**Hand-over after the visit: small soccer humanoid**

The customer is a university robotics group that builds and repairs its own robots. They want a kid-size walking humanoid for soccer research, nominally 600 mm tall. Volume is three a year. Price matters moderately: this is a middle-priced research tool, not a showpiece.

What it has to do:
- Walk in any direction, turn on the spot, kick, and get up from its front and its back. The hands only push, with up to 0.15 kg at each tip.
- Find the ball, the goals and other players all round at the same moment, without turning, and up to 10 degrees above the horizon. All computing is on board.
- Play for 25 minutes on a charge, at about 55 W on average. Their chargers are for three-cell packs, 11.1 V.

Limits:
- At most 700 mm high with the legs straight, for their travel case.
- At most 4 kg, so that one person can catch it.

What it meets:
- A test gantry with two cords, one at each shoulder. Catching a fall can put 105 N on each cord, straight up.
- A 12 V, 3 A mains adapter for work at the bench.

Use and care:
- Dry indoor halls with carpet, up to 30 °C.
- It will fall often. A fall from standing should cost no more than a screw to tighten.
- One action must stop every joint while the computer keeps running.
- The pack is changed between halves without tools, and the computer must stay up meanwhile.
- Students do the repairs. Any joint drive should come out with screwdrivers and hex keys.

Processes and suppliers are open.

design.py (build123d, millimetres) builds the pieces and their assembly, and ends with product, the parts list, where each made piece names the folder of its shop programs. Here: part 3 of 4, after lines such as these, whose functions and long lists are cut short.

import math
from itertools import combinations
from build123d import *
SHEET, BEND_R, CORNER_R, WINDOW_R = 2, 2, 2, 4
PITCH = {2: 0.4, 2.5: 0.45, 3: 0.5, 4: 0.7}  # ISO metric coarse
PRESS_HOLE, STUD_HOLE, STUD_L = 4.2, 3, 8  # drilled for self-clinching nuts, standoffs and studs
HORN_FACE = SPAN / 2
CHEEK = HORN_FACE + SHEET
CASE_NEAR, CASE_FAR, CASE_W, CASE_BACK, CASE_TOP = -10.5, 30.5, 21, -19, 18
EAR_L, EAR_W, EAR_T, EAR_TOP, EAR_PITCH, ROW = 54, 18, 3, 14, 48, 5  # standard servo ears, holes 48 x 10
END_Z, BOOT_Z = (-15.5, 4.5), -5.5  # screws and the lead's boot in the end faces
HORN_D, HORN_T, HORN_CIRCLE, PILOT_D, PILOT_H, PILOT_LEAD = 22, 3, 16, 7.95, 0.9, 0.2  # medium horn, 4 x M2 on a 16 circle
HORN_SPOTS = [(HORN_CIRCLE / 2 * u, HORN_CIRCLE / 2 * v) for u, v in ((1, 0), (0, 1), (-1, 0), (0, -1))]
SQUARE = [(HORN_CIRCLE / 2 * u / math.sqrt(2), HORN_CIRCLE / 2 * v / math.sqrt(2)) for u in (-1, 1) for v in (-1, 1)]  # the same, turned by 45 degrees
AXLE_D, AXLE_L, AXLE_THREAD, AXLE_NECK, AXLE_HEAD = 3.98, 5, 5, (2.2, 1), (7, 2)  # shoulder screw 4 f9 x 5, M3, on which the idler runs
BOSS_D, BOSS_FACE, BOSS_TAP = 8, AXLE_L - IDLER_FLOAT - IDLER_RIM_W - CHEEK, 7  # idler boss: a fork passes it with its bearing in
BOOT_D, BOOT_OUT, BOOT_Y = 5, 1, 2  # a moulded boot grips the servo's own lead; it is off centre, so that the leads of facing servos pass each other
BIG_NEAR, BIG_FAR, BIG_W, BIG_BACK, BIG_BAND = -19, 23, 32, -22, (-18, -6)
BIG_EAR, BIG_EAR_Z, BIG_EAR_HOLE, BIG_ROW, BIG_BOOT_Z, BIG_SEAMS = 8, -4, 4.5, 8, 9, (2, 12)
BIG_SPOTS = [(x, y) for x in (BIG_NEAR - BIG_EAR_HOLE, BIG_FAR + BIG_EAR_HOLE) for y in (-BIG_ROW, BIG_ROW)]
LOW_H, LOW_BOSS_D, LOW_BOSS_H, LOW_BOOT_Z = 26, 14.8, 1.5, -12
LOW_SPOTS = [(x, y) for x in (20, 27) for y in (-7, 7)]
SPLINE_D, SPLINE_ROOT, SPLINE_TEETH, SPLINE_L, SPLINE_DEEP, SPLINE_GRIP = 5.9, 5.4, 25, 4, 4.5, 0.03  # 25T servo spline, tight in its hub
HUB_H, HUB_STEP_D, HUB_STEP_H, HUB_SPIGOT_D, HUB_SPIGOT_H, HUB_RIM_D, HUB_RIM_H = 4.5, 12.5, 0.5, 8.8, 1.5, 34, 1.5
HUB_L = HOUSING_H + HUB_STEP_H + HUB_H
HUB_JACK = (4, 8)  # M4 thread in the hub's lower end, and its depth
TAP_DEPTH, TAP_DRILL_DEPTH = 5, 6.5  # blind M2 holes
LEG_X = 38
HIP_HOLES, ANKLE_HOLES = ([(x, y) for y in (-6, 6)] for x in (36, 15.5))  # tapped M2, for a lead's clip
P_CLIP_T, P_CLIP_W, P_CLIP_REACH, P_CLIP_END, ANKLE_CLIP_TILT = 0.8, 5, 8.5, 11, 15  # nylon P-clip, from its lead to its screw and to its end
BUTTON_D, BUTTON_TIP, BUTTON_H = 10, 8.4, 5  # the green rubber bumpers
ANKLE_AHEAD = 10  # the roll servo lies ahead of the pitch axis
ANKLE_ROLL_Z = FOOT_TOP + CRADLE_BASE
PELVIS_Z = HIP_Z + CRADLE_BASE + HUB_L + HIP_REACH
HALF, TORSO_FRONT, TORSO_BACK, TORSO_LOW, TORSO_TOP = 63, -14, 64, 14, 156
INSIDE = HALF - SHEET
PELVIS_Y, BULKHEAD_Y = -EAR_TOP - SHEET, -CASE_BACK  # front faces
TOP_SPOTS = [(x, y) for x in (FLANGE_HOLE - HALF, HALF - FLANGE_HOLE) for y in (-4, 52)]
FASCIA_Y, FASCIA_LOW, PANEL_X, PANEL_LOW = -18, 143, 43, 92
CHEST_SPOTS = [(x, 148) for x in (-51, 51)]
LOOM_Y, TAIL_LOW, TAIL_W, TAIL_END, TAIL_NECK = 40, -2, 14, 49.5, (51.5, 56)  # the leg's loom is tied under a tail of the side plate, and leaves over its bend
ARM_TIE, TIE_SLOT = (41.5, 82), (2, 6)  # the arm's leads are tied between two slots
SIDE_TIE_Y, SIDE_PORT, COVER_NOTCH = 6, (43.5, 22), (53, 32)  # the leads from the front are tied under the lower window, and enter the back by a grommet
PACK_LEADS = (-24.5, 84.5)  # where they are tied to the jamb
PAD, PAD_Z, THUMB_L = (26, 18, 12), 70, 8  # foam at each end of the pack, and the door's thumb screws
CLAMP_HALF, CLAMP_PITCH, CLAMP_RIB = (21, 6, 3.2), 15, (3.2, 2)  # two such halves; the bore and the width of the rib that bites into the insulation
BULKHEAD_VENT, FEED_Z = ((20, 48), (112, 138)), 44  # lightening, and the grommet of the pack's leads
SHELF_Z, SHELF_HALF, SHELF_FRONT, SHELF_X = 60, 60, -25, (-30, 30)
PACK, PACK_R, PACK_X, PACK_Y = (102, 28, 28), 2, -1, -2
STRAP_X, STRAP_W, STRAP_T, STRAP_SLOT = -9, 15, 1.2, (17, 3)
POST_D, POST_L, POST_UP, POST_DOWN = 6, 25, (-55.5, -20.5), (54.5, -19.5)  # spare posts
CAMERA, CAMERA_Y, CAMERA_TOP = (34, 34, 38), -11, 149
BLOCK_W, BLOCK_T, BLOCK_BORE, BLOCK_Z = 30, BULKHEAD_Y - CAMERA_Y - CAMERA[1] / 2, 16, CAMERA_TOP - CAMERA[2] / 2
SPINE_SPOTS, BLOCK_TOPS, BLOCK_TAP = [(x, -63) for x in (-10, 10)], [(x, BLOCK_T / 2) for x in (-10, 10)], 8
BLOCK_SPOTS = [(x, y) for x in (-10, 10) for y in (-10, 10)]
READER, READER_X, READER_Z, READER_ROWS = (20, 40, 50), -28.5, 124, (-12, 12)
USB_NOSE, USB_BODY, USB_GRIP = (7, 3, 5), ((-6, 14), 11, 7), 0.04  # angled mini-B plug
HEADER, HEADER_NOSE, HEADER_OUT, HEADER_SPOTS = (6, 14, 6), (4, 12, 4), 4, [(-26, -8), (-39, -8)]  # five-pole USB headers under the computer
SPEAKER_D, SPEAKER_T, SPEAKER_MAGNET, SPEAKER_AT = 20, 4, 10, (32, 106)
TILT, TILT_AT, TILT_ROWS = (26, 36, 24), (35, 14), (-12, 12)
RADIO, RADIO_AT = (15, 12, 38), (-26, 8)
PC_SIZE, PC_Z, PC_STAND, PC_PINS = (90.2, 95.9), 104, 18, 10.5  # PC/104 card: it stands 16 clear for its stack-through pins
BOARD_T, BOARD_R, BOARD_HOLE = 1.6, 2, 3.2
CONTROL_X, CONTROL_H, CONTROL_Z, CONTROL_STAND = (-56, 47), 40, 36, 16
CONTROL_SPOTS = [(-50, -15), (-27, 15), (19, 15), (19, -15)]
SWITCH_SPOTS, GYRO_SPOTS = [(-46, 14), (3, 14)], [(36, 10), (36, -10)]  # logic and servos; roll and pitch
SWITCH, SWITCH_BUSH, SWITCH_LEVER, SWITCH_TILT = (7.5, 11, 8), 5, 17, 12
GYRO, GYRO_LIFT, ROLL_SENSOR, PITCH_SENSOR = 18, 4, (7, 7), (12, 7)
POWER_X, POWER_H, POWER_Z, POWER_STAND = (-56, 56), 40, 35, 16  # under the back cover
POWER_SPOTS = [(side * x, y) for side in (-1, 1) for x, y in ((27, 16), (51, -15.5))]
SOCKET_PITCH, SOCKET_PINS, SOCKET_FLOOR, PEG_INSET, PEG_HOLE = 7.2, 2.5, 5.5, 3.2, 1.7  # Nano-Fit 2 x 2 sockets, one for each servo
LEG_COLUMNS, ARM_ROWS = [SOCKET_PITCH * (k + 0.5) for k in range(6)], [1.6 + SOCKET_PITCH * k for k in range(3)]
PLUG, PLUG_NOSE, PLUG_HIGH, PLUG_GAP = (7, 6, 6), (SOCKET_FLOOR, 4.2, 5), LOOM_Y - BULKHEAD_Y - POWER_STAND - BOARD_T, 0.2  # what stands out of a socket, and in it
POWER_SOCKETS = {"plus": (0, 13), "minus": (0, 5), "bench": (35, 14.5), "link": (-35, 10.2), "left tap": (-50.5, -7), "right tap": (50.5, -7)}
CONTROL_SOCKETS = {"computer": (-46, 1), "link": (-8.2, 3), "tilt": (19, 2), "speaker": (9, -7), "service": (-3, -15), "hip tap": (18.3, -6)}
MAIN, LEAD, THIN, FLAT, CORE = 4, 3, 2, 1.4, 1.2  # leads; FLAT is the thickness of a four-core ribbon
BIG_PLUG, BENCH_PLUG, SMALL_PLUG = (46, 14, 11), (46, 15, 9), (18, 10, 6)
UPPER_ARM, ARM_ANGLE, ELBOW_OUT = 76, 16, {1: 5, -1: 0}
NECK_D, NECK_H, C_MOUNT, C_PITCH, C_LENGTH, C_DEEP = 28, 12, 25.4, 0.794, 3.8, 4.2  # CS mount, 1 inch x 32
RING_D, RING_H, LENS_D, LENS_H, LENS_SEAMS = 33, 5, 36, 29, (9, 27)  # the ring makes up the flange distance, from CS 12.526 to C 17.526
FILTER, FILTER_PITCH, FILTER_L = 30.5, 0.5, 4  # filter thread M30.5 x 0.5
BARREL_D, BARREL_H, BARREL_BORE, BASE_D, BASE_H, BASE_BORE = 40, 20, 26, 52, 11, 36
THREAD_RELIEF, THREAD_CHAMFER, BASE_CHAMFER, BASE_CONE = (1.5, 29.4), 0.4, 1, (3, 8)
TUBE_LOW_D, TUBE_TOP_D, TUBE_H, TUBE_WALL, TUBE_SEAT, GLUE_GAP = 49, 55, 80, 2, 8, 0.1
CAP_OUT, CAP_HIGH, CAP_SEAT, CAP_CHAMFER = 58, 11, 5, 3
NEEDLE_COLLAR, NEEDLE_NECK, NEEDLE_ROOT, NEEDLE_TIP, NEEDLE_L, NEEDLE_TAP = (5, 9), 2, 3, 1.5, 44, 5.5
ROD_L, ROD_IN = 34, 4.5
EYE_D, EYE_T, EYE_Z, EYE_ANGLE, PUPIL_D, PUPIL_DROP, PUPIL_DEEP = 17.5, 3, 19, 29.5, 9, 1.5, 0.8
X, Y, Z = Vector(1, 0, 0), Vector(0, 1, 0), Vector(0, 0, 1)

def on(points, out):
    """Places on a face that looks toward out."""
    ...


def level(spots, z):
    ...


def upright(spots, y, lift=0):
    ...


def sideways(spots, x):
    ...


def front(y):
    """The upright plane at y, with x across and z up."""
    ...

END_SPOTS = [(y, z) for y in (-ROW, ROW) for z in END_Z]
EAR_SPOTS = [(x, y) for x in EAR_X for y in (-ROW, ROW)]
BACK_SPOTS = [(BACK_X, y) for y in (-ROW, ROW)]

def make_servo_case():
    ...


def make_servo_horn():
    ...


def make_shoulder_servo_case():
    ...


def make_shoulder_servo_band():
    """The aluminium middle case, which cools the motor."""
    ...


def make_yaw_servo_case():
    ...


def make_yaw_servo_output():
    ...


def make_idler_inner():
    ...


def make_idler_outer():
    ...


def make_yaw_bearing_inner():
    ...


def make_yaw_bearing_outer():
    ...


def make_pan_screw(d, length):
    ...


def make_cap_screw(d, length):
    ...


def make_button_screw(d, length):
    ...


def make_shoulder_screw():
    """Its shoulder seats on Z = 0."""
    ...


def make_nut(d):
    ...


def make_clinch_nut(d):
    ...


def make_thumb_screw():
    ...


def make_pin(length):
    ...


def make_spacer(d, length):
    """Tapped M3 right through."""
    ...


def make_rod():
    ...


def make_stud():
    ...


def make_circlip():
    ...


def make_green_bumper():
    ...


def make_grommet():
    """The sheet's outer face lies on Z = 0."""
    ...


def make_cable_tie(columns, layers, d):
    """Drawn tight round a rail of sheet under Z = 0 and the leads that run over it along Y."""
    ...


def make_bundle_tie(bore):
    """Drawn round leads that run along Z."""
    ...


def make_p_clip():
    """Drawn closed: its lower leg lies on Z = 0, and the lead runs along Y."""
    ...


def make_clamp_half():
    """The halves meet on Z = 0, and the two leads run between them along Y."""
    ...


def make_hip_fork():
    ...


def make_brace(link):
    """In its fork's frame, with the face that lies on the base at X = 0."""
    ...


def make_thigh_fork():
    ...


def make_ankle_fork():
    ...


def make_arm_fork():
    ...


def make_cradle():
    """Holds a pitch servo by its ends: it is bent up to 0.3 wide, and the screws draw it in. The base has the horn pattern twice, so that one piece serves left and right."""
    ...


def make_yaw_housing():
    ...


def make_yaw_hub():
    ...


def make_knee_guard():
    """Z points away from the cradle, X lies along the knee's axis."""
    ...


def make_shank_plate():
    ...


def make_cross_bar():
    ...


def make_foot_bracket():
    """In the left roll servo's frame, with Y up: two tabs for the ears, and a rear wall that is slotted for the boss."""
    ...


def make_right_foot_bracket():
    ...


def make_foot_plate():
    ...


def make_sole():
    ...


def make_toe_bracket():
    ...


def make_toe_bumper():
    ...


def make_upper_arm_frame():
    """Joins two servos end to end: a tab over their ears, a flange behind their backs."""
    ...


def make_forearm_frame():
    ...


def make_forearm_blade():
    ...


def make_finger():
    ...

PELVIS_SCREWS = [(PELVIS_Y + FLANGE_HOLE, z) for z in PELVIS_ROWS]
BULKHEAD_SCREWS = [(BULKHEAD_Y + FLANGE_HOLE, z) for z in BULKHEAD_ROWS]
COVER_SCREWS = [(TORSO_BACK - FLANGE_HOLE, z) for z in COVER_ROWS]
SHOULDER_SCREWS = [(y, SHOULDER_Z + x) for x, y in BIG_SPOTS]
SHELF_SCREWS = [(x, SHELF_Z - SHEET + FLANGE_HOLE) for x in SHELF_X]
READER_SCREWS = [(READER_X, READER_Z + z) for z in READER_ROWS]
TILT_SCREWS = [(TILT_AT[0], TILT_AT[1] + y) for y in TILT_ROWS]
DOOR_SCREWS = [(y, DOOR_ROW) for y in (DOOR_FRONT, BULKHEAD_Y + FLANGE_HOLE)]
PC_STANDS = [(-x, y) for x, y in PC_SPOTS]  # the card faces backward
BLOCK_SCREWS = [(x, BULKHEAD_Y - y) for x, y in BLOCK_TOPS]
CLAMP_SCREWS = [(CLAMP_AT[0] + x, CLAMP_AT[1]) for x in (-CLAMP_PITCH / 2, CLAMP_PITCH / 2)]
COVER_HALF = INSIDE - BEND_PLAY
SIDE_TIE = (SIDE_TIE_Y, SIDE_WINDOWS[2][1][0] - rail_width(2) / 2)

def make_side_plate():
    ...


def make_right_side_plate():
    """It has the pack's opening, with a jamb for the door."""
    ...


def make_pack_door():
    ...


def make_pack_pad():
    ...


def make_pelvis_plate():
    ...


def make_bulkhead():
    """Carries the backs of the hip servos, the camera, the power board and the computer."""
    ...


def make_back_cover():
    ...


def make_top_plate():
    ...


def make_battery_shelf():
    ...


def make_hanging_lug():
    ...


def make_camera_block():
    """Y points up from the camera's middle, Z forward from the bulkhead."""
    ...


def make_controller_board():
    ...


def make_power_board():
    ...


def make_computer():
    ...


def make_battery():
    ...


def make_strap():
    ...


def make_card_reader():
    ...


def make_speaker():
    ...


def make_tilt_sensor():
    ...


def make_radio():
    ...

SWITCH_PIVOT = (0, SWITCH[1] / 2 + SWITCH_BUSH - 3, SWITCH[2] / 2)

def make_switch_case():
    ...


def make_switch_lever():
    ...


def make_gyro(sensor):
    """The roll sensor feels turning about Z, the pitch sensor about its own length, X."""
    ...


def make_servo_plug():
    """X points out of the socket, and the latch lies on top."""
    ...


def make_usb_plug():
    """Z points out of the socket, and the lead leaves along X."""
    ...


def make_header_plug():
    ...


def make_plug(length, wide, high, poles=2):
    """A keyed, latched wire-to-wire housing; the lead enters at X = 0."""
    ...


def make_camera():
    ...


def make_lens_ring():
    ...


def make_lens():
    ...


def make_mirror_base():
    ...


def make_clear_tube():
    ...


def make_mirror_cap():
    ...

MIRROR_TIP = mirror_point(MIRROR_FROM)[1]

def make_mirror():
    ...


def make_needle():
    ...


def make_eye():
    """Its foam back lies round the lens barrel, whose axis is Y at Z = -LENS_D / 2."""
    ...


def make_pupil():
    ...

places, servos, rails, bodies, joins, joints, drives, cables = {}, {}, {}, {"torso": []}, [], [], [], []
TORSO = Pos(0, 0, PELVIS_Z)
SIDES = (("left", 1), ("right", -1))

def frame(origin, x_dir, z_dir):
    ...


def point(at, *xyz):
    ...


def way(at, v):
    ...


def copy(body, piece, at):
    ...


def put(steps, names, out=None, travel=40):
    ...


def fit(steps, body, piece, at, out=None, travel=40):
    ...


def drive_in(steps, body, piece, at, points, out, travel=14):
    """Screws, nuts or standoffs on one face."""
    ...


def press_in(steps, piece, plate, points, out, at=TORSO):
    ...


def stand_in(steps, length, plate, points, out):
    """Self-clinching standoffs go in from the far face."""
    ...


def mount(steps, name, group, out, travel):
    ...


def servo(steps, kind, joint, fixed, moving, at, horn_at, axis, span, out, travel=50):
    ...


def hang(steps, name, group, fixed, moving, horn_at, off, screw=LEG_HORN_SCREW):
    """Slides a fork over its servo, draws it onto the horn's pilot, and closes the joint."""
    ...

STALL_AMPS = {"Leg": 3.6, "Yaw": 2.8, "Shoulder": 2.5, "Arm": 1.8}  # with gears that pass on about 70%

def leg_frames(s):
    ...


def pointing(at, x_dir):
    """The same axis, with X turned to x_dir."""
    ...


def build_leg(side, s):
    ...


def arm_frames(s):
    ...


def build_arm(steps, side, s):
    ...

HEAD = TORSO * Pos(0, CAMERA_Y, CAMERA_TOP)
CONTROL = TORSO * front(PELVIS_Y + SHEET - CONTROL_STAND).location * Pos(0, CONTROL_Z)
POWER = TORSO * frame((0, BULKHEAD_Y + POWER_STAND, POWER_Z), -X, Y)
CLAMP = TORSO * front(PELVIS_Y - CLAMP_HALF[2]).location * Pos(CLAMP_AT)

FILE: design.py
COMPUTER = TORSO * frame((0, BULKHEAD_Y + PC_STAND, PC_Z), -X, Y)


def build_head(steps):
    lens_at = HEAD * Pos(0, 0, NECK_H + RING_H)
    tube_at = lens_at * Pos(0, 0, LENS_H + BARREL_H + BASE_H - TUBE_SEAT)
    under_cap, head, top = tube_at * Pos(0, 0, TUBE_H), [], []
    fit(steps, "torso", "Lens ring", HEAD * Pos(0, 0, NECK_H), Z, 10)
    lens = fit(steps, "torso", "Lens", lens_at, Z, 10)
    cap = fit(top, "torso", "Mirror cap", under_cap * Pos(0, 0, -CAP_SEAT))
    fit(top, "torso", "Mirror", under_cap, -Z, 10)
    tip = under_cap * Pos(0, 0, MIRROR_TIP)
    fit(top, "torso", "Mirror rod", tip * Pos(0, 0, ROD_L - ROD_IN), Z)
    fit(top, "torso", "Needle", tip, -Z, 10)
    fit(top, "torso", "Nut M3", under_cap * Pos(0, 0, CAP_HIGH - CAP_SEAT), Z, 10)
    base = fit(head, "torso", "Mirror base", lens_at * Pos(0, 0, LENS_H))
    tube = fit(head, "torso", "Clear tube", tube_at, Z, 10)
    mount(head, "mirror", top, Z, 70)
    joins.extend([[tube, base, "glue"], [cap, tube, "glue"]])
    mount(steps, "mirror head", head, Z, 10)
    for s in (-1, 1):
        at = lens_at * Rot(0, 0, s * EYE_ANGLE) * front(-LENS_D / 2).location * Pos(0, EYE_Z)
        eye = put(steps, [copy("torso", "Eye", at), copy("torso", "Pupil", at * Pos(0, -PUPIL_DROP, EYE_T - PUPIL_DEEP))], way(at, Z), 10)
        joins.append([eye, lens, "glue"])


def flanged_wall(piece, spots, half=INSIDE):
    steps = []
    plate = fit(steps, "torso", piece, TORSO)
    for s in (-1, 1):
        press_in(steps, "Clinch nut", plate, sideways(spots, s * (half - SHEET)), X * -s)
    return steps, plate


def build_controller():
    """Both switches are on as drawn: a push toward the chest turns them off."""
    steps, top = [], CONTROL * Pos(0, 0, BOARD_T)
    board = fit(steps, "torso", "Controller board", CONTROL)
    for name, spot in zip(("logic switch", "servo switch"), SWITCH_SPOTS):
        pivot = top * Pos(*spot) * Pos(SWITCH_PIVOT)
        case, lever = copy("torso", "Toggle switch", top * Pos(*spot)), copy(name + " lever", "Toggle lever", pivot * Rot(SWITCH_TILT - 90, 0, 0))
        put(steps, [case, lever], -Y, 10)
        joins.append([case, board, "solder"])
        joints.append({"name": name, "type": "hinge", "on": "torso", "moves": name + " lever", "at": point(pivot, 0, 0, 0), "axis": [-1, 0, 0], "range": [0, 2 * SWITCH_TILT], "holds_by": [case, lever]})
    for piece, spot in zip(("Gyro module", "Pitch gyro module"), GYRO_SPOTS):
        joins.append([fit(steps, "torso", piece, top * Pos(*spot), -Y, 10), board, "solder"])
    return steps


def pad_on(steps, plate, x, out):
    joins.append([fit(steps, "torso", "Pack pad", TORSO * frame((x, PACK_Y, PAD_Z), Y, out), out, 10), plate, "glue"])

def build_torso():
    t, behind = "torso", BULKHEAD_Y + SHEET
    steps, bulkhead = flanged_wall("Bulkhead", BULKHEAD_SCREWS)
    press_in(steps, "Clinch nut", bulkhead, upright(SHELF_SCREWS, behind), Y)
    press_in(steps, "Door nut", bulkhead, sideways(DOOR_SCREWS[1:], SHEET - INSIDE), X)
    joins.append([drive_in(steps, t, "Grommet", TORSO, [(0, behind, FEED_Z)], Y, 8)[0], bulkhead, "snap"])
    stand_in(steps, POWER_STAND, bulkhead, upright(POWER_SPOTS, BULKHEAD_Y, POWER_Z), Y)
    stand_in(steps, PC_STAND, bulkhead, upright(PC_STANDS, BULKHEAD_Y, PC_Z), Y)
    for side, s in SIDES:
        at = leg_frames(s)["roll"]
        servo(steps, "Leg", f"{side} hip roll", t, f"{side} hip fork", at, pointing(at, -Z), (0, -s, 0), (-15, 45), -Y, 10)
        drive_in(steps, t, "Screw M2x6", at, level(BACK_SPOTS, CASE_BACK - SHEET), -Z)
    pelvis, plate = flanged_wall("Pelvis plate", PELVIS_SCREWS)
    stand_in(pelvis, CONTROL_STAND, plate, upright(CONTROL_SPOTS, PELVIS_Y + SHEET, CONTROL_Z), -Y)
    press_in(pelvis, "Clinch nut", plate, upright(CLAMP_SCREWS, PELVIS_Y + SHEET), Y)
    mount(steps, "pelvis", pelvis, -Y, 30)  # it shuts both hip roll servos in: to change one, this plate and the legs come off
    for side, s in SIDES:
        drive_in(steps, t, "Screw M2.5x5", leg_frames(s)["roll"], level(EAR_SPOTS, EAR_TOP + SHEET), Z)
    shelf, shelf_at = [], TORSO * Pos(0, 0, SHELF_Z)
    tray = fit(shelf, t, "Battery shelf", shelf_at)
    joins.append([fit(shelf, t, "Stud", shelf_at * on(level([POST_DOWN], 0), -Z)[0], Z, 10), tray, "press"])
    drive_in(shelf, t, "Post", shelf_at, level([POST_DOWN], -SHEET), -Z)
    drive_in(shelf, t, "Post", shelf_at, level([POST_UP], 0), Z)
    drive_in(shelf, t, "Screw M3x6", shelf_at, level([POST_UP], -SHEET), -Z)
    mount(steps, "shelf", shelf, -Y, 50)
    drive_in(steps, t, "Screw M2.5x6", TORSO, upright(SHELF_SCREWS, BULKHEAD_Y - SHEET), -Y)
    fit(steps, t, "Camera block", TORSO * front(BULKHEAD_Y).location * Pos(0, BLOCK_Z), -Y, 10)
    fit(steps, t, "Camera", HEAD, -Y, 10)
    drive_in(steps, t, "Screw M3x20", TORSO, upright(BLOCK_SPOTS, behind, BLOCK_Z), Y, 24)
    fit(steps, t, "Card reader", TORSO * Pos(READER_X, BULKHEAD_Y, READER_Z), -Y, 10)
    drive_in(steps, t, "Chest spacer", TORSO, upright(CHEST_SPOTS, BULKHEAD_Y), -Y)
    drive_in(steps, t, "Screw M3x6", TORSO, upright(READER_SCREWS + CHEST_SPOTS, behind) + upright(SPINE_SPOTS, behind, BLOCK_Z), Y)
    for side, s in SIDES:
        wall = []
        plate = fit(wall, t, f"{side.title()} side plate", TORSO)
        press_in(wall, "Clinch nut", plate, sideways(SHOULDER_SCREWS, s * INSIDE), X * -s)
        press_in(wall, "Clinch nut", plate, level([p for p in TOP_SPOTS if p[0] * s > 0], TORSO_TOP - SHEET), -Z)
        joins.append([drive_in(wall, t, "Grommet", TORSO, [(s * HALF, *SIDE_PORT)], X * s, 8)[0], plate, "snap"])
        if s > 0:
            pad_on(wall, plate, INSIDE, -X)
        else:
            press_in(wall, "Door nut", plate, sideways(DOOR_SCREWS[:1], -INSIDE), X)
            rails["jamb"] = (t, plate, TORSO * frame((-HALF, *PACK_LEADS), -Z, -X))
        rails[f"{side} side"] = (t, plate, TORSO * frame((s * HALF, *SIDE_TIE), -Z, X * s))
        rails[f"{side} leg"] = (t, plate, TORSO * frame((s * sum(TAIL_NECK) / 2, LOOM_Y, TAIL_LOW), -Y, -Z))
        rails[f"{side} arm"] = (t, plate, TORSO * frame((s * HALF, *ARM_TIE), -Y, X * s))
        mount(steps, f"{side} wall", wall, X * s, 30)
        drive_in(steps, t, "Screw M2.5x6", TORSO, sideways(PELVIS_SCREWS + BULKHEAD_SCREWS, s * HALF), X * s)
        at, ear = arm_frames(s)["pitch"], BIG_EAR_Z + EAR_T
        servo(steps, "Shoulder", f"{side} shoulder pitch", t, f"{side} shoulder", at, at * Rot(0, 0, 45), -X, (-140, 140), X * s, 30)
        fit(steps, t, "Hanging lug", at * Pos(BIG_FAR + BIG_EAR_HOLE, 0, ear), Z, 30)
        drive_in(steps, t, "Screw M2.5x8", at, level(BIG_SPOTS[:2], ear), Z)
        drive_in(steps, t, "Screw M2.5x10", at, level(BIG_SPOTS[2:], ear + SHEET), Z)
    lid, roof = [], TORSO * Pos(0, 0, TORSO_TOP + SHEET)
    plate = fit(lid, t, "Top plate", TORSO)
    fit(lid, t, "Tilt sensor", roof * Pos(*TILT_AT), Z, 10)
    drive_in(lid, t, "Screw M2.5x6", TORSO, level(TILT_SCREWS, TORSO_TOP), -Z)
    joins.append([fit(lid, t, "Radio", roof * Pos(*RADIO_AT), Z, 10), plate, "glue"])  # foam tape
    joins.append([drive_in(lid, t, "Speaker", TORSO, upright([SPEAKER_AT], FASCIA_Y), -Y)[0], plate, "glue"])  # by its magnet
    mount(steps, "lid", lid, Z, 80)
    drive_in(steps, t, "Screw M2.5x6", roof, level(TOP_SPOTS, 0), Z)
    drive_in(steps, t, "Screw M3x8", roof, level(BLOCK_SCREWS, 0), Z)  # before the block's lower screws are drawn up
    drive_in(steps, t, "Screw M3x6", TORSO, upright(CHEST_SPOTS, FASCIA_Y), -Y)
    return steps, tray


def fit_electrics(steps, tray):
    """Each board and the pack go into the standing torso, and come out of it, alone."""
    t, shelf_at = "torso", TORSO * Pos(0, 0, SHELF_Z)
    computer = fit(steps, t, "Computer", COMPUTER, Y, 45)
    drive_in(steps, t, "Screw M3x6", TORSO, upright(PC_STANDS, BULKHEAD_Y + PC_STAND + BOARD_T, PC_Z), Y)
    wire_usb(steps, computer)
    fit(steps, t, "Power board", POWER, Y, 35)
    drive_in(steps, t, "Screw M3x6", POWER, level(POWER_SPOTS, BOARD_T), Z)
    for turn in (180, 0):
        fit(steps, t, "Lead clamp half", CLAMP * Rot(0, turn, 0), -Y, 15)
    drive_in(steps, t, "Screw M2.5x10", TORSO, upright(CLAMP_SCREWS, PELVIS_Y - 2 * CLAMP_HALF[2]), -Y)
    mount(steps, "controller", build_controller(), -Y, 15)
    drive_in(steps, t, "Screw M3x6", CONTROL, level(CONTROL_SPOTS, BOARD_T), Z)
    mount(steps, "cover", flanged_wall("Back cover", COVER_SCREWS, COVER_HALF)[0], Y, 25)
    for _, s in SIDES:
        drive_in(steps, t, "Screw M2.5x6", TORSO, sideways(COVER_SCREWS, s * HALF), X * s)
    pack = fit(steps, t, "Battery", shelf_at * Pos(PACK_X, PACK_Y, 0), -X, 120)  # later, with the right arm swung back
    steps.append({"put": [strap := copy(t, "Battery strap", shelf_at * Pos(STRAP_X, 0, 0))], "in_place": "tied"})
    joins.extend([[strap, pack, "tie"], [strap, tray, "tie"]])  # closed by hook and loop
    pad_on(door := [], fit(door, t, "Pack door", TORSO * Pos(-HALF - SHEET, 0, 0)), -HALF, X)
    mount(steps, "door", door, -X, 20)
    drive_in(steps, t, "Thumb screw", TORSO, sideways(DOOR_SCREWS, -HALF - SHEET), -X)


def build_robot():
    """Every screw that goes into metal gets medium threadlocker."""
    steps, tray = build_torso()
    for side, s in SIDES:
        hang(steps, f"{side} leg", build_leg(side, s), "torso", f"{side} hip fork", pointing(leg_frames(s)["roll"], -Z), -Z)
    build_head(steps)
    fit_electrics(steps, tray)
    for side, s in SIDES:
        build_arm(steps, side, s)
    wire(steps)
    for (side, _), (other, _) in zip(SIDES, reversed(SIDES)):  # the inward ends of these ranges need room, which the controller makes first
        room = {"hip roll": {f"{other} hip roll": 25}, "hip yaw": {f"{side} hip roll": 25}, "ankle roll": {f"{side} hip roll": 25}, "elbow": {f"{side} shoulder roll": 60}}
        for joint in joints:
            if after := room.get(joint["name"].removeprefix(side + " ")):
                joint["after"] = after
    return steps


# ---------------------------------------------------------------- electrics
# Pack rail, 11.1 V, 55 A: the 3S pack (66 A), with its own protection board -> white pack plug -> 4 mm2 leads -> power board J1 and J2. A bench supply may take the pack's place; the pack is charged off the robot.
#   The pack's leads are tied to the jamb and hang ahead of the arm's swing; the board's leads are clamped to the pelvis plate. So no pull on the plug reaches a tab or a solder joint.
#   The controller gauges the pack on a core of the link lead, from ahead of MOSFETs and diodes. At 10.2 V it warns and sits the robot down, before the pack cuts out.
# Two servo rails, left and right, 11.1 V, each 26.9 A with all nine servos stalled (about 2 A when walking): the pack rail through a 30 A fuse and a 1.4 milliohm MOSFET, which starts softly.
#   The servo switch turns both MOSFETs off. That switch is the stop: it cuts all 18 drives.
# Each servo holds its own driver and potentiometer, and has no brake. Its fixed lead (supply, ground, RS-485 pair) is crimped to a latched plug and has a socket and a fuse of its own on the power board:
#   hip roll, hip pitch, knee, ankle pitch, ankle roll 3.6 A, hip yaw 2.8 A and shoulder pitch 2.5 A at stall, on 22 AWG and 4 A fuses; shoulder roll and elbow 1.8 A, on 24 AWG and 2.5 A fuses.
# Logic rail, 11.1 V, 3 A fuse: the pack rail ahead of the servo fuses, or the white bench inlet (J4), each through a diode, so that the computer stays up while the pack is changed
#   -> link lead -> logic switch -> the controller's 5 V regulator (0.1 A) and its step-down converter.
#   The bench inlet is for a 12 V 3 A mains adapter. Its plug has three poles and another key, so that the pack doesn't go onto it.
# Computer rail, 5 V, 3 A: that converter, which holds down to 6.5 V at its input -> computer (2.2 A with camera, card reader and radio on its USB ports) and speaker (0.09 A).
# The roll and pitch gyros are soldered to the controller; tilt sensor and speaker have leads to it. When they sense a fall, the arms swing out to land first and spare the head.
# The small white plugs are service taps. Those on the servo bus carry no supply, have 100 ohm in each wire, so that a crushed one doesn't stop the bus, and are clipped or tied near their plugs.
# A lead that flexes is gripped by its servo's boot and by ties on torso, thigh and shank, so that no pull reaches a plug. Link, computer and bench leads end in latched plugs, are tied to the side plates and pass grommets.
TIES = {"Small cable tie": (2, 1, LEAD), "Cable tie": (2, 2, LEAD), "Large cable tie": (3, 2, LEAD), "Releasable tie": (1, 2, MAIN)}  # columns and layers of leads, and their diameter
BUNDLE_TIES = {"Hip loom tie": 9, "Knee loom tie": 6}  # round the left leg's free loops, and their bores
SEATS = {"hip yaw": (-1, 0.5), "hip pitch": (-1, -0.5), "ankle roll": (0, 0.5), "ankle pitch": (0, -0.5), "tap": (1, 0.5), "knee": (1, -0.5)}  # in a leg's loom: backward and outward, in leads
LEG_SOCKETS = ("hip roll", "knee", "hip pitch", "ankle pitch", "hip yaw", "ankle roll")  # from the middle outward
ARM_SOCKETS = ("shoulder pitch", "shoulder roll", "elbow")  # from below
LOOSE = 0.4  # how much a loom spreads between its ties
BLACK, RED = "#1a1a1a rubber", "#8a1c1c rubber"


def bend(before, corner, after):
    """The stations of the widest arc that rounds a corner between two stations of one body."""
    (body, a, run_in), (other, b, run_out) = before, after
    if body != other or run_in.dot(run_out) > 0.8:
        return []
    leg, weight = min((corner - a).length, (b - corner).length), (run_in + run_out).length / 2
    start, end = corner - run_in * leg, corner + run_out * leg
    middle = (start + corner * (2 * weight) + end) / (2 + 2 * weight)
    return [(body, start, run_in)] * ((start - a).length > 2) + [(body, middle, (run_in + run_out).normalized())] + [(body, end, run_out)] * ((end - b).length > 2)


def course(*stops):
    """The stations of a lead that is drawn toward each of the stops (body, point) in turn, from the first to the last."""
    spots, stations = [Vector(p) for _, p in stops], []
    for k, (a, b) in enumerate(zip(spots, spots[1:])):
        body, share = (stops[0][0], 0) if k == 0 else (stops[-1][0], 1) if k == len(spots) - 2 else (stops[k][0], 0.5)
        station = (body, a + (b - a) * share, (b - a).normalized())
        stations += [*(bend(stations[-1], a, station) if k else []), station]
    return stations


def lay(d, *courses, finish=BLACK):
    """Each course begins where the one before it ends."""
    stations = courses[0] + [station for more in courses[1:] for station in more[1:]]
    cables.append({"d": d, "finish": finish, "through": [[body, [round(v, 2) for v in p], [round(v, 3) for v in run]] for body, p, run in stations]})


def lead(d, *stops, finish=BLACK):
    lay(d, course(*stops), finish=finish)


def seated(station, s, seat):
    """A lead's own station in a loom."""
    body, p, run = station
    back = (Y - run * run.Y).normalized()
    return body, p + (back * seat[0] + run.cross(back) * s * seat[1]) * LEAD, run


def abreast(loom, s, first, last):
    """A lead's own course in a loom, from one seat to another."""
    runs = [(b[1] - a[1]).length for a, b in zip(loom, loom[1:])]
    shares = [sum(runs[:k]) / sum(runs) for k in range(len(loom))]
    return [seated(station, s, [(a + (b - a) * t) * (1 + LOOSE * min(1, 4 * t, 4 - 4 * t)) for a, b in zip(first, last)]) for station, t in zip(loom, shares)]


def leaving(station, length):
    body, p, run = station
    return [(body, p), (body, p + run * length)]


def reaching(station, length):
    return leaving(station, -length)[::-1]


def via(body, at, *points):
    return [(body, point(at, *p)) for p in points]


def to_boot(joint, run):
    """A lead's last straight run, into its servo."""
    kind, body, _, at = servos[joint]
    x, z = {"Shoulder": (BIG_FAR, BIG_BOOT_Z), "Yaw": (CASE_FAR, LOW_BOOT_Z)}.get(kind, (CASE_FAR, BOOT_Z))
    return via(body, at, (x + BOOT_OUT + run, BOOT_Y, z), (x + BOOT_OUT, BOOT_Y, z))


def tie_down(steps, rail, piece, toward):
    """Ties leads to a rail, and gives the station in their middle."""
    body, plate, at = rails[rail]
    steps.append({"put": [tie := copy(body, piece, at)], "in_place": "tied"})
    joins.append([tie, plate, "tie"])
    run = Vector(way(at, Y))
    return body, Vector(point(at, 0, 0, math.prod(TIES[piece][1:]) / 2)), run if run.dot(toward) > 0 else -run


def bundle(steps, piece, one, other):
    """Ties a loop's leads to each other, between the stations of the two that lie farthest apart."""
    (body, a, run), (_, b, _) = one, other
    steps.append({"put": [copy(body, piece, frame((a + b) / 2, X - run * run.X, run))], "in_place": "tied"})


def clip_down(steps, body, screw, lead_side, toward, behind=False):
    """Clips a lead to a fork's front cheek, and gives the station there. With behind, the clip's loop lies behind the cheek's face, beside its edge."""
    legs, head = 2 * P_CLIP_T, Vector(screw) - Y * 2 * P_CLIP_T
    at = frame((head if behind else head + Y * legs) + lead_side * P_CLIP_REACH, -lead_side, Y if behind else -Y)
    fit(steps, body, "P-clip", at, -Y, 10)
    drive_in(steps, body, "Screw M2x5", Pos(), [head], -Y)
    run = Vector(way(at, Y))
    return body, Vector(point(at, 0, 0, P_CLIP_T + LEAD / 2)), run if run.dot(toward) > 0 else -run


def shifted(station, by):
    body, p, run = station
    return body, p + by, run


def backward(station):
    body, p, run = station
    return body, p, -run


def plug_in(steps, spot, out, run):
    """Puts a servo's plug into its socket at the power board's edge, and gives the lead's first straight run."""
    mouth = POWER * frame((*spot, BOARD_T + PLUG_HIGH), out, Z)
    fit(steps, "torso", "Servo plug", mouth * Pos(PLUG_GAP, 0, 0), way(mouth, X), SOCKET_FLOOR + 2)
    return course(*via("torso", mouth, (PLUG_GAP - SOCKET_FLOOR, 0, 0), (0, 0, 0), (PLUG[0], 0, 0))), via("torso", mouth, (PLUG[0], 0, 0), (PLUG[0] + run, 0, 0))


def on_board(at, spot, out):
    return via("torso", at, (*spot, BOARD_T), (*spot, BOARD_T + out))


def hang_plug(steps, body, piece, tail, toward):
    run = (Vector(toward) - Vector(tail)).normalized()
    at = frame(tail, run, -Y)
    fit(steps, body, piece, at, -Y, 30)
    return at


def to_tap(steps, body, tail, toward):
    return via(body, hang_plug(steps, body, "Bus plug", tail, toward), (-14, 0, 0), (0, 0, 0))


def on_tap(steps, body, tail, toward):
    """A plug that hangs close behind a clip."""
    return to_tap(steps, body, tail, toward)[-1]


def wire_leg(steps, side, s, side_tie):
    t, knee = "torso", leg_frames(s)["knee"]
    hip, thigh, shank, ankle, foot = (f"{side} {link}" for link in ("hip", "thigh", "shank", "ankle", "foot"))

    def world(body, *points):
        return [(body, (s * x, y, z)) for x, y, z in points]

    def socket_of(joint, run, hand=s):
        return plug_in(steps, (-hand * LEG_COLUMNS[LEG_SOCKETS.index(joint)], -POWER_H / 2), -Y, run)

    def from_board(joint):
        """From a socket down into the tie under the torso."""
        end = seated(top, s, SEATS[joint])
        if joint == "tap":
            return [course(*on_board(POWER, POWER_SOCKETS[f"{side} tap"], 20), *world(t, (31, 56, 308), (34, 46, end[1].Z)), *reaching(end, 4))]
        plug, (_, (_, y, z), run) = socket_of(joint, 0)[0], end
        x, drop = plug[-1][1].X, plug[-1][1].Z - z
        level_at = (t, Vector(x + s * min(drop, TAIL_END - s * x), y, z), run)
        return [plug, [plug[-1], *bend(plug[-1], Vector(x, (LOOM_Y + y) / 2, z), level_at), level_at, end]]

    top, middle = tie_down(steps, f"{side} leg", "Large cable tie", X * s), tie_down(steps, thigh, "Cable tie", -Z)
    low = tie_down(steps, shank, "Small cable tie" if s > 0 else "Cable tie", -Z)
    hip_loom = course(*leaving(top, 26), *world(f"{side} hip fork", (104, 26, 278)), *world(hip, (112, 12, 236)), *world(thigh, (74, 4, 218)), *reaching(middle, 11))
    knee_loom = course(*leaving(middle, 16), *world(thigh, (104, 4, 156) if s > 0 else (88, 26, 154)), *world(shank, (70, -4, 122)), *reaching(low, 14))
    at_thigh = {joint: (u - 0.5, v) for joint, (u, v) in SEATS.items()}
    at_shank = {"ankle pitch": (0.5, 0 if s > 0 else -0.5), "ankle roll": (-0.5, 0 if s > 0 else -0.5), "tap": (0.5, 0.5)}

    def to_thigh(joint):
        return [*from_board(joint), abreast(hip_loom, s, SEATS[joint], at_thigh[joint])]

    def to_ankle(joint, run, *stops, then=()):
        lay(LEAD, *to_thigh(joint), abreast(knee_loom, s, at_thigh[joint], at_shank[joint]), course(*leaving(seated(low, s, at_shank[joint]), run), *stops), *then)

    def from_top(joint, run, *stops, then=()):
        lay(LEAD, *from_board(joint), course(*leaving(seated(top, s, SEATS[joint]), run), *stops), *then)

    plug, out = socket_of("hip roll", 10, -s)
    lay(LEAD, plug, course(*out, *to_boot(f"{side} hip roll", 10)))
    from_top("hip yaw", 22, *world(f"{side} hip fork", (100, 23, 286)), *to_boot(f"{side} hip yaw", 32))
    from_top("hip pitch", 14, *world(t, (78, 38, 265)), *world(hip, (90, 48, 237), (65, 50, 213)), *to_boot(f"{side} hip pitch", 15))
    inside = via(thigh, knee, *((x, y * s, z) for x, y, z in ((0, 28, 26), (4, 24, 19), (17, 22, 17), (38, 21, 17))))  # in through the thigh's slot, and down behind the cradle, where the folded shank doesn't reach
    lay(LEAD, *to_thigh("knee"), course(*leaving(seated(middle, s, at_thigh["knee"]), 5), *inside, *to_boot(f"{side} knee", 13)))
    to_ankle("ankle pitch", 12, *world(ankle, (74, 26, 74), (70, 58, 70)), *to_boot(f"{side} ankle pitch", 26))
    to_ankle("ankle roll", 20, *world(foot, (88, 4, 62), (92, 32, 36)), *to_boot(f"{side} ankle roll", 20))
    if s > 0:
        bundle(steps, "Hip loom tie", *(abreast(hip_loom, s, SEATS[joint], at_thigh[joint])[2] for joint in ("ankle roll", "knee")))
        bundle(steps, "Knee loom tie", *(abreast(knee_loom, s, at_thigh[joint], at_shank[joint])[4] for joint in ("ankle roll", "ankle pitch")))
        tie = shifted(backward(side_tie), -Z * LEAD / 2)
        from_top("tap", 25, *world(t, (79, 30, 311)), *reaching(tie, 13), then=[course(*leaving(tie, 8), *world(t, (78, -24, 304)), *to_tap(steps, t, (104, -36, 284), (118, -36, 274)))])
    else:
        (up, across), tilt = ANKLE_HOLES[1], math.radians(ANKLE_CLIP_TILT)
        clip = clip_down(steps, ankle, (across - LEG_X, -ANKLE_AHEAD - CHEEK, ANKLE_ROLL_Z + up), Vector(-math.sin(tilt), 0, math.cos(tilt)), X)
        to_ankle("tap", 10, *world(ankle, (87, 2, 78), (85, -34, 43)), *reaching(clip, 24), then=[course(*leaving(clip, 24), on_tap(steps, ankle, (-8, -37, 45), (-3, -37, 25)))])  # beyond its clip it is cut too short to reach the floor or the foot's edge


def wire_arm(steps, side, s):
    roll, t, upper = arm_frames(s)["roll"], "torso", f"{side} upper arm"
    _, middle, up = tie_down(steps, f"{side} arm", "Cable tie", Z)

    def world(*points):
        return [(t, (s * x, y, z)) for x, y, z in points]

    def from_board(joint, run, back):
        """From a socket out through the side and up to the tie, and the lead's station there."""
        (plug, out), end = plug_in(steps, (-s * POWER_X[1], ARM_ROWS[ARM_SOCKETS.index(joint)]), X * -s, run), (t, middle + Y * back, up)
        return plug, course(*out, (t, Vector(out[1][1][0], end[1].Y, (out[1][1][2] + end[1].Z) / 2)), *reaching(end, 8))

    plug, rise = from_board("shoulder pitch", 12, -LEAD / 2)
    lay(LEAD, plug, rise, course(*leaving(rise[-1], 20), *world((74, 30, 420), (76, 26, 448)), *to_boot(f"{side} shoulder pitch", 12)))
    for joint, k in (("shoulder roll", -1), ("elbow", 1)):
        plug, rise = from_board(joint, 6.5 - k * 1.5, LEAD / 2 + k * (FLAT / 2 + 0.05))
        port = UPPER_ARM / 2 + k
        lay(FLAT, plug, rise, course(*leaving(rise[-1], 16), *world((88, 52 + 2 * k, 400), (104, 66 + 2 * k, 362), (98, 46 + k, 316 - 2 * k)),
                                     *via(upper, roll, (56 + 2 * k, -s * (32 + k), -20), (port, -s * (30 + k), BOOT_Z), (port, -s * 18, BOOT_Z)), *to_boot(f"{side} {joint}", port - CASE_FAR - BOOT_OUT if k < 0 else UPPER_ARM - CASE_FAR - BOOT_OUT - port)))


def wire_usb(steps, computer):
    """Camera and card reader, which are plugged from the front while the pack is out."""
    t, (xs, _, high) = "torso", USB_BODY
    units = (("Card reader-1", TORSO * Pos(READER_X, BULKHEAD_Y - READER[1] / 2, READER_Z - READER[2] / 2)), ("Camera-1", HEAD * Pos(0, 0, -CAMERA[2])))
    for (unit, face), spot in zip(units, HEADER_SPOTS):
        near, far = face * Rot(180, 0, 0), COMPUTER * Pos(*spot, -HEADER[2]) * Rot(180, 0, 0)
        steps.append({"put": [header := copy(t, "Header plug", far)], "path": [[0, -18, 0], [0, 0, -14], [0, -50, 0]]})  # under the chest panel
        joins.extend([[header, computer, "press"], [fit(steps, t, "USB plug", near, -Z, USB_NOSE[2] + 1), unit, "press"]])  # held by the sockets' springs
        lead(LEAD, *via(t, near, (xs[1], 0, high / 2), (-spot[0] - face.position.X, 0, high / 2)), *via(t, far, (0, 0, HEADER_OUT + 4), (0, 0, HEADER_OUT)))


def wire(steps):
    t = "torso"
    ties = {s: tie_down(steps, f"{side} side", "Small cable tie", Y) for side, s in SIDES}
    for side, s in SIDES:
        wire_leg(steps, side, s, ties[s])
        wire_arm(steps, side, s)

    def world(*points):
        return [(t, p) for p in points]

    def round_side(s, lift, front_stops, back_stops):
        """A lead from the front: along a side plate through its tie, and in at the grommet. Its contacts go into their housing afterward."""
        tie, port = shifted(ties[s], Z * lift), (t, Vector(point(TORSO, s * (HALF - SHEET / 2), *SIDE_PORT)) + Z * lift, X * -s)
        return course(*front_stops, *reaching(tie, 10)), course(*leaving(tie, 9), *world((s * 75, 29, port[1].Z)), *reaching(port, 8)), course(*leaving(port, 10), *back_stops)

    pack = hang_plug(steps, t, "Supply plug", (-82, -48, 314), (-35, -48, 303))  # its housing is clipped on after the leads have passed the grommet
    jamb = tie_down(steps, "jamb", "Releasable tie", -Y)  # undone with the strap when the pack is changed
    loop = course(*leaving(jamb, 21), *world((-73, -48, 351), (-98, -48, 338)), *via(t, pack, (-15, 0, 0), (0, 0, 0)))
    for pole, k, finish in (("plus", 1, RED), ("minus", -1, BLACK)):
        off, end, high = k * MAIN / 2, PACK_X - PACK[0] / 2, PELVIS_Z + PACK_LEADS[1]
        tie, clamp, feed = shifted(jamb, X * off), (t, Vector(point(CLAMP, -off, 0, 0)), Z), (t, Vector(0, BULKHEAD_Y, PELVIS_Z + FEED_Z + off), Y)
        lay(MAIN, course(*world((end, 2 - off, high), (tie[1].X, 2 - off, high)), tie[:2]), [(t, p + (run.cross(Y) - X * run.Y).normalized() * off, run) for _, p, run in loop], finish=finish)
        lay(MAIN, course(*via(t, pack, (BIG_PLUG[0], off, 0), (BIG_PLUG[0] + 21 - off, off, 0)), *reaching(clamp, 18)),
            course(*leaving(clamp, 16 + off), *reaching(feed, 14 + k)), course(*leaving(feed, 6), *via(t, POWER, (*POWER_SOCKETS[pole], -3), (*POWER_SOCKETS[pole], 0))), finish=finish)
    bench = hang_plug(steps, t, "Bench plug", (-92, -48, 299), (-53, -48, 274))
    lay(LEAD, *round_side(-1, -LEAD / 2, via(t, bench, (5, 0, 0), (-11, 0, 0)) + world((-89, -20, 313)), world((-39, 57, 326)) + on_board(POWER, POWER_SOCKETS["bench"], 18)[::-1]))
    lay(LEAD, *round_side(-1, LEAD / 2, on_board(CONTROL, CONTROL_SOCKETS["computer"], 18) + world((-67, -48, 328)), world((-53, 50, 347), (-55, 44, 362)) + via(t, COMPUTER, (55, -13, 5), (42, -13, 5))), finish="#3a3a3a rubber")
    lay(LEAD, *round_side(1, LEAD / 2, on_board(CONTROL, CONTROL_SOCKETS["link"], 18) + world((65, -44, 324)), world((37, 59, 323)) + on_board(POWER, POWER_SOCKETS["link"], 19)[::-1]))
    lead(THIN, *on_board(CONTROL, CONTROL_SOCKETS["tilt"], 16), *world((24, -34, 365), (20, -24, 405), (44, -24, 440), (42, -22, 464), (40, -4, 464)))
    for pole in (-1, 1):
        x, y = CONTROL_SOCKETS["speaker"]
        lead(CORE, *on_board(CONTROL, (x + pole, y), 23), *world(*((u + pole, v, w) for u, v, w in ((28, -54, 340), (32, -30, 372), (32, -18.8, 386), (32, -18.8, 395)))))
    lead(LEAD, *world((-26, 14, 474), (-24, 43, 474), (-22, 43, 446)))  # radio, USB
    lead(FLAT, *on_board(CONTROL, CONTROL_SOCKETS["service"], 22), *to_tap(steps, t, (-16, -56, 300), (-16, -56, 280)))
    (down, across), fork_body = HIP_HOLES[1], "right hip fork"
    clip = clip_down(steps, fork_body, (across - LEG_X, -CHEEK, PELVIS_Z - down), X, -Z, behind=True)
    bow = course(*on_board(CONTROL, CONTROL_SOCKETS["hip tap"], 30), *world((22, -64, 280)), *reaching(clip, 26))  # it stands forward, with slack for the hip's whole roll
    lay(LEAD, bow, course(*leaving(clip, 9), on_tap(steps, fork_body, (-25.5, -22, 245), (-30, -21, 230))))


def threads(points, out, d, depth, pitch=None, male=False):
    return [{"male": male, "d": d, "pitch": pitch or PITCH[d], "from": list(p), "to": list(Vector(p) - out * depth)} for p in points]


def made(folder, material="aluminium 5052-H32", finish="black anodised", **more):
    return {"folder": folder, "material": material, "finish": finish, **more}


def bought(name, material, finish, grams, **more):
    return {"bought": name, "material": material, "finish": finish, "grams": grams, **more}


if __name__ == "__main__":
    order = build_robot()

    def each(piece, shape):
        return [at * shape for at in places[piece]]

    case, horn = make_servo_case(), make_servo_horn()
    assembly = Compound(children=[
        *each("Bulkhead", make_bulkhead()),  # Bulkhead
        *each("Pelvis plate", make_pelvis_plate()),  # Pelvis plate
        *each("Left side plate", make_side_plate()),  # Left side plate
        *each("Right side plate", make_right_side_plate()),  # Right side plate
        *each("Top plate", make_top_plate()),  # Top plate
        *each("Back cover", make_back_cover()),  # Back cover
        *each("Battery shelf", make_battery_shelf()),  # Battery shelf
        *each("Pack door", make_pack_door()),  # Pack door
        *each("Pack pad", make_pack_pad()),  # Pack pad
        *each("Hanging lug", make_hanging_lug()),  # Hanging lug
        *each("Camera block", make_camera_block()),  # Camera block
        *each("Hip fork", make_hip_fork()),  # Hip fork
        *each("Yaw housing", make_yaw_housing()),  # Yaw housing
        *each("Yaw hub", make_yaw_hub()),  # Yaw hub
        *each("Servo cradle", make_cradle()),  # Servo cradle
        *each("Thigh fork", make_thigh_fork()),  # Thigh fork
        *each("Thigh brace", make_brace("Thigh")),  # Thigh brace
        *each("Ankle brace", make_brace("Ankle")),  # Ankle brace
        *each("Shoulder brace", make_brace("Shoulder")),  # Shoulder brace
        *each("Knee guard", make_knee_guard()),  # Knee guard
        *each("Shank plate", make_shank_plate()),  # Shank plate
        *each("Cross bar", make_cross_bar()),  # Cross bar
        *each("Ankle fork", make_ankle_fork()),  # Ankle fork
        *each("Left foot bracket", make_foot_bracket()),  # Left foot bracket
        *each("Right foot bracket", make_right_foot_bracket()),  # Right foot bracket
        *each("Foot plate", make_foot_plate()),  # Foot plate
        *each("Sole", make_sole()),  # Sole
        *each("Toe bracket", make_toe_bracket()),  # Toe bracket
        *each("Toe bumper", make_toe_bumper()),  # Toe bumper
        *each("Arm fork", make_arm_fork()),  # Arm fork
        *each("Upper arm frame", make_upper_arm_frame()),  # Upper arm frame
        *each("Forearm frame", make_forearm_frame()),  # Forearm frame
        *each("Forearm blade", make_forearm_blade()),  # Forearm blade
        *each("Finger", make_finger()),  # Finger
        *each("Mirror base", make_mirror_base()),  # Mirror base
        *each("Clear tube", make_clear_tube()),  # Clear tube
        *each("Mirror cap", make_mirror_cap()),  # Mirror cap
        *each("Mirror", make_mirror()),  # Mirror
        *each("Needle", make_needle()),  # Needle
        *each("Controller board", make_controller_board()),  # Controller board
        *each("Power board", make_power_board()),  # Power board
        *each("Leg servo", case),  # Leg servo
        *each("Leg servo output", horn),  # Leg servo output
        *each("Arm servo", case),  # Arm servo
        *each("Arm servo output", horn),  # Arm servo output
        *each("Yaw servo", make_yaw_servo_case()),  # Yaw servo
        *each("Yaw servo output", make_yaw_servo_output()),  # Yaw servo output
        *each("Shoulder servo", make_shoulder_servo_case()),  # Shoulder servo
        *each("Shoulder servo band", make_shoulder_servo_band()),  # Shoulder servo band
        *each("Shoulder servo output", horn),  # Shoulder servo output
        *each("Idler inner ring", make_idler_inner()),  # Idler inner ring
        *each("Idler outer ring", make_idler_outer()),  # Idler outer ring
        *each("Yaw bearing inner ring", make_yaw_bearing_inner()),  # Yaw bearing inner ring
        *each("Yaw bearing outer ring", make_yaw_bearing_outer()),  # Yaw bearing outer ring
        *each("Circlip", make_circlip()),  # Circlip
        *each("Green bumper", make_green_bumper()),  # Green bumper
        *each("Small cable tie", make_cable_tie(*TIES["Small cable tie"])),  # Small cable tie
        *each("Cable tie", make_cable_tie(*TIES["Cable tie"])),  # Cable tie
        *each("Large cable tie", make_cable_tie(*TIES["Large cable tie"])),  # Large cable tie
        *each("Releasable tie", make_cable_tie(*TIES["Releasable tie"])),  # Releasable tie
        *each("Hip loom tie", make_bundle_tie(BUNDLE_TIES["Hip loom tie"])),  # Hip loom tie
        *each("Knee loom tie", make_bundle_tie(BUNDLE_TIES["Knee loom tie"])),  # Knee loom tie
        *each("P-clip", make_p_clip()),  # P-clip
        *each("Lead clamp half", make_clamp_half()),  # Lead clamp half
        *each("Grommet", make_grommet()),  # Grommet
        *each("Servo plug", make_servo_plug()),  # Servo plug
        *each("USB plug", make_usb_plug()),  # USB plug
        *each("Header plug", make_header_plug()),  # Header plug
        *each("Camera", make_camera()),  # Camera
        *each("Lens ring", make_lens_ring()),  # Lens ring
        *each("Lens", make_lens()),  # Lens
        *each("Eye", make_eye()),  # Eye
        *each("Pupil", make_pupil()),  # Pupil
        *each("Computer", make_computer()),  # Computer
        *each("Card reader", make_card_reader()),  # Card reader
        *each("Radio", make_radio()),  # Radio
        *each("Tilt sensor", make_tilt_sensor()),  # Tilt sensor
        *each("Gyro module", make_gyro(ROLL_SENSOR)),  # Gyro module
        *each("Pitch gyro module", make_gyro(PITCH_SENSOR)),  # Pitch gyro module
        *each("Speaker", make_speaker()),  # Speaker
        *each("Toggle switch", make_switch_case()),  # Toggle switch

        *each("Toggle lever", make_switch_lever()),  # Toggle lever
        *each("Battery", make_battery()),  # Battery
        *each("Battery strap", make_strap()),  # Battery strap
        *each("Supply plug", make_plug(*BIG_PLUG)),  # Supply plug
        *each("Bench plug", make_plug(*BENCH_PLUG, 3)),  # Bench plug
        *each("Bus plug", make_plug(*SMALL_PLUG)),  # Bus plug
        *each("Post", make_spacer(POST_D, POST_L)),  # Post
        *each("Chest spacer", make_spacer(POST_D, BULKHEAD_Y - FASCIA_Y - SHEET)),  # Chest spacer
        *each("Mirror rod", make_rod()),  # Mirror rod
        *each("Nut M2", make_nut(2)),  # Nut M2
        *each("Nut M3", make_nut(3)),  # Nut M3
        *each("Clinch nut", make_clinch_nut(2.5)),  # Clinch nut
        *each("Door nut", make_clinch_nut(3)),  # Door nut
        *each("Shoulder screw", make_shoulder_screw()),  # Shoulder screw
        *each("Thumb screw", make_thumb_screw()),  # Thumb screw
        *each("Pin 2.5x6", make_pin(6)),  # Pin 2.5x6
        *each("Pin 2.5x8", make_pin(8)),  # Pin 2.5x8
        *each("Stud", make_stud()),  # Stud
        *each("Standoff M3x18", make_spacer(PRESS_HOLE, PC_STAND)),  # Standoff M3x18
        *each("Standoff M3x16", make_spacer(PRESS_HOLE, POWER_STAND)),  # Standoff M3x16
        *each("Cap screw M2x5", make_cap_screw(2, 5)),  # Cap screw M2x5
        *each("Cap screw M2x10", make_cap_screw(2, 10)),  # Cap screw M2x10
        *each("Screw M2x5", make_pan_screw(2, 5)),  # Screw M2x5
        *each("Screw M2x6", make_pan_screw(2, 6)),  # Screw M2x6
        *each("Screw M2x10", make_pan_screw(2, 10)),  # Screw M2x10
        *each("Screw M2.5x5", make_pan_screw(2.5, 5)),  # Screw M2.5x5
        *each("Screw M2.5x6", make_button_screw(2.5, 6)),  # Screw M2.5x6
        *each("Screw M2.5x8", make_button_screw(2.5, 8)),  # Screw M2.5x8
        *each("Screw M2.5x10", make_button_screw(2.5, 10)),  # Screw M2.5x10
        *each("Screw M3x6", make_button_screw(3, 6)),  # Screw M3x6
        *each("Screw M3x8", make_button_screw(3, 8)),  # Screw M3x8
        *each("Screw M3x20", make_button_screw(3, 20)),  # Screw M3x20
    ])

    BAR = "aluminium 6061-T6"
    LEG_SERVO = f"robot bus servo 41 x 21 x 37 with a fixed 22 AWG lead, RS-485, 11.1 V, {STALL_AMPS['Leg']} A stall, coreless motor, steel gears 250:1, potentiometer, 4.7 N m"
    ARM_SERVO = f"robot bus servo 41 x 21 x 37 with a fixed 24 AWG ribbon, RS-485, 11.1 V, {STALL_AMPS['Arm']} A stall, metal gears 200:1, potentiometer, 2 N m"
    YAW_SERVO = f"low-profile robot bus servo 41 x 21 x 26 with a fixed 22 AWG lead, RS-485, 11.1 V, {STALL_AMPS['Yaw']} A stall, steel gears 230:1, potentiometer, 3.6 N m"
    SHOULDER_SERVO = f"robot bus servo 42 x 32 x 40 with aluminium middle case and a fixed 22 AWG lead, RS-485, 11.1 V, {STALL_AMPS['Shoulder']} A stall, metal gears 240:1, potentiometer, 3.6 N m"
    CASE_THREADS = (threads([(0, 0, BOSS_FACE)], -Z, 3, BOSS_TAP) + threads(level(EAR_SPOTS, EAR_TOP), Z, 2.5, EAR_T) + threads(level(BACK_SPOTS, CASE_BACK), -Z, 2, TAP_DEPTH)
                    + threads(sideways(END_SPOTS, CASE_NEAR), -X, 2, TAP_DEPTH) + threads(sideways(END_SPOTS, CASE_FAR), X, 2, TAP_DEPTH))
    HORN_THREADS = threads(level(HORN_SPOTS, HORN_FACE), Z, 2, HORN_T)
    C_MALE = threads([(0, 0, 0)], Z, C_MOUNT, C_LENGTH, C_PITCH, True)
    TOGGLE, EYE, IDLER = "right-angle toggle switch for boards, SPDT on-on, 5 A 28 V", "self-adhesive toy eye 18", "flanged ball bearing MF84ZZ 4 x 8 x 3"

    def stride(swing, stance, lean):
        """The trunk leans over the stance leg, which holds that hip roll at 1.4 N m, under its lasting torque; the swing leg lifts and reaches forward while the arms swing against it."""
        return {f"{swing} hip pitch": 28, f"{swing} knee": 40, f"{swing} ankle pitch": 14, f"{swing} hip roll": 0, f"{swing} ankle roll": -lean, f"{swing} hip yaw": 12,
                f"{stance} hip pitch": 0, f"{stance} knee": 0, f"{stance} ankle pitch": 0, f"{stance} hip roll": lean, f"{stance} ankle roll": 0, f"{stance} hip yaw": 0,
                f"{swing} shoulder pitch": -30, f"{stance} shoulder pitch": 35}

    product = {
        "name": "Kid-size soccer humanoid with an all-round mirror camera",
        "yearly": 3,
        "pieces": {
            "Hip fork": made("hip_fork", threads=[thread for side in (-1, 1) for thread in threads(level(HIP_HOLES, side * CHEEK), Z * side, 2, SHEET)]),
            "Ankle fork": made("ankle_fork", threads=threads(level(ANKLE_HOLES, CHEEK), Z, 2, SHEET)), "Thigh fork": made("thigh_fork"), "Arm fork": made("arm_fork"), "Servo cradle": made("servo_cradle"),
            "Shank plate": made("shank_plate"), "Left foot bracket": made("left_foot_bracket"), "Right foot bracket": made("right_foot_bracket"), "Toe bracket": made("toe_bracket"),
            "Upper arm frame": made("upper_arm_frame"), "Forearm blade": made("forearm_blade"), "Finger": made("finger"),
            "Left side plate": made("left_side_plate"), "Right side plate": made("right_side_plate"), "Pelvis plate": made("pelvis_plate"), "Bulkhead": made("bulkhead"),
            "Back cover": made("back_cover"), "Top plate": made("top_plate"), "Battery shelf": made("battery_shelf"),
            "Pack door": made("pack_door"), "Pack pad": made("pack_pad", "foam", "#303030 foam"),
            "Thigh brace": made("thigh_brace", BAR), "Ankle brace": made("ankle_brace", BAR), "Shoulder brace": made("shoulder_brace", BAR),
            "Hanging lug": made("hanging_lug", "stainless steel 304", "stainless steel"),
            "Sole": made("sole", "rubber NR", "black rubber"), "Toe bumper": made("toe_bumper", "rubber NR", "#2e2c2c rubber"),
            "Foot plate": made("foot_plate", BAR), "Cross bar": made("cross_bar", BAR), "Forearm frame": made("forearm_frame", BAR), "Camera block": made("camera_block", BAR),
            "Knee guard": made("knee_guard", BAR, "aluminium"), "Yaw housing": made("yaw_housing", BAR, "aluminium"), "Yaw hub": made("yaw_hub", BAR, "aluminium", threads=threads([(0, 0, HUB_L + HUB_SPIGOT_H)], Z, *HUB_JACK) + threads(level(SQUARE, HUB_L), Z, 2, HUB_H)),
            "Mirror base": made("mirror_base", BAR, threads=threads([(0, 0, -THREAD_RELIEF[0])], Z, FILTER, FILTER_L - THREAD_RELIEF[0], FILTER_PITCH, True)),
            "Mirror cap": made("mirror_cap", BAR), "Mirror": made("mirror", BAR, "polished aluminium"), "Clear tube": made("clear_tube", "acrylic", "clear"),
            "Needle": made("needle", "brass C360", "black paint", threads=threads([(0, 0, 0)], Z, 3, NEEDLE_TAP)),
            "Controller board": made("controller_board", "FR4", "green plastic"), "Power board": made("power_board", "FR4", "green plastic"),
            "Leg servo": bought(LEG_SERVO, "aluminium", "#1c1c1e paint", 70, threads=CASE_THREADS), "Leg servo output": bought(LEG_SERVO, "steel", "aluminium", 6, threads=HORN_THREADS),
            "Arm servo": bought(ARM_SERVO, "aluminium", "#1c1c1e paint", 54, threads=CASE_THREADS), "Arm servo output": bought(ARM_SERVO, "steel", "aluminium", 5, threads=HORN_THREADS),
            "Yaw servo": bought(YAW_SERVO, "aluminium", "#1c1c1e paint", 58, threads=threads(level(LOW_SPOTS, 0), Z, 2, TAP_DEPTH)),
            "Yaw servo output": bought(YAW_SERVO, "steel", "steel", 3, threads=threads([(0, 0, SHEET + SPLINE_L)], Z, 3, 7)),
            "Shoulder servo": bought(SHOULDER_SERVO, "PA6-GF30", "#242426 plastic", 53), "Shoulder servo band": bought(SHOULDER_SERVO, "aluminium", "#8a8078 paint", 8),
            "Shoulder servo output": bought(SHOULDER_SERVO, "steel", "aluminium", 5, threads=HORN_THREADS),
            "Idler inner ring": bought(IDLER, "bearing steel", "steel", 0.2), "Idler outer ring": bought(IDLER, "bearing steel", "steel", 0.45),
            "Shoulder screw": bought(f"low-head shoulder screw 4 x {AXLE_L}, M3 x {AXLE_THREAD}, head 7 x 2", "stainless steel", "stainless steel", 1.3, threads=threads([(0, 0, -AXLE_NECK[1])], Z, 3, AXLE_THREAD - AXLE_NECK[1], male=True)),
            "Yaw bearing inner ring": {"bought": "BEARING 6800"}, "Yaw bearing outer ring": {"bought": "BEARING 6800"},
            "Circlip": bought("shaft circlip DIN 471 10 x 1, groove 9.6 x 1.1", "spring steel", "blackened spring steel", 0.43),
            "Green bumper": {"bought": f"FOOT {BUTTON_D}x{BUTTON_H}", "finish": "#7fd08a rubber"},
            **{tie: bought(f"releasable cable tie 2.5 x {length}, nylon, 80 N", "pa66", "black plastic", 0.3, flexible=True) for tie, length in zip(TIES, (75, 100, 120))},
            **{tie: bought("releasable cable tie 2.5 x 75, nylon, 80 N", "pa66", "black plastic", 0.2, flexible=True) for tie in BUNDLE_TIES},
            "Releasable tie": bought("releasable cable tie 2.5 x 100, nylon, 80 N", "pa66", "black plastic", 0.3, flexible=True),
            "P-clip": bought(f"miniature nylon P-clip for a {LEAD} mm lead, {P_CLIP_W} wide, M2", "pa6", "black plastic", 0.15),
            "Lead clamp half": bought(f"half of a two-screw cord clamp for flat cord 8 x 4, holes {CLAMP_PITCH} apart", "pa66", "black plastic", 0.35),
            "Grommet": bought("rubber grommet for a 12 mm hole, 12 x 8, 2 mm panel", "rubber", "black rubber", 0.95, flexible=True),
            "Servo plug": bought("keyed, latched four-pole plug Nano-Fit 2 x 2, 2.5 pitch, 5 A on 22 AWG", "PA6", "black plastic", 0.6),
            "USB plug": bought("angled mini-B plug of a USB lead", "PVC", "black plastic", 2), "Header plug": bought("keyed five-pole plug of a USB lead, 2 pitch", "PA6", "black plastic", 0.4),
            "Camera": bought("USB colour camera 640 x 480, 1/3 inch sensor, CS mount, mini-B socket, 5 V 1 W", "aluminium", "#262628 paint", 75,
                             threads=threads([(0, 0, NECK_H)], Z, C_MOUNT, C_DEEP, C_PITCH) + threads(upright(BLOCK_SPOTS, CAMERA[1] / 2, -CAMERA[2] / 2), Y, 3, 6)),
            "Lens ring": bought("C to CS mount adapter ring, 5 long", "aluminium", "aluminium", 6, threads=C_MALE + threads([(0, 0, RING_H)], Z, C_MOUNT, C_DEEP, C_PITCH)),
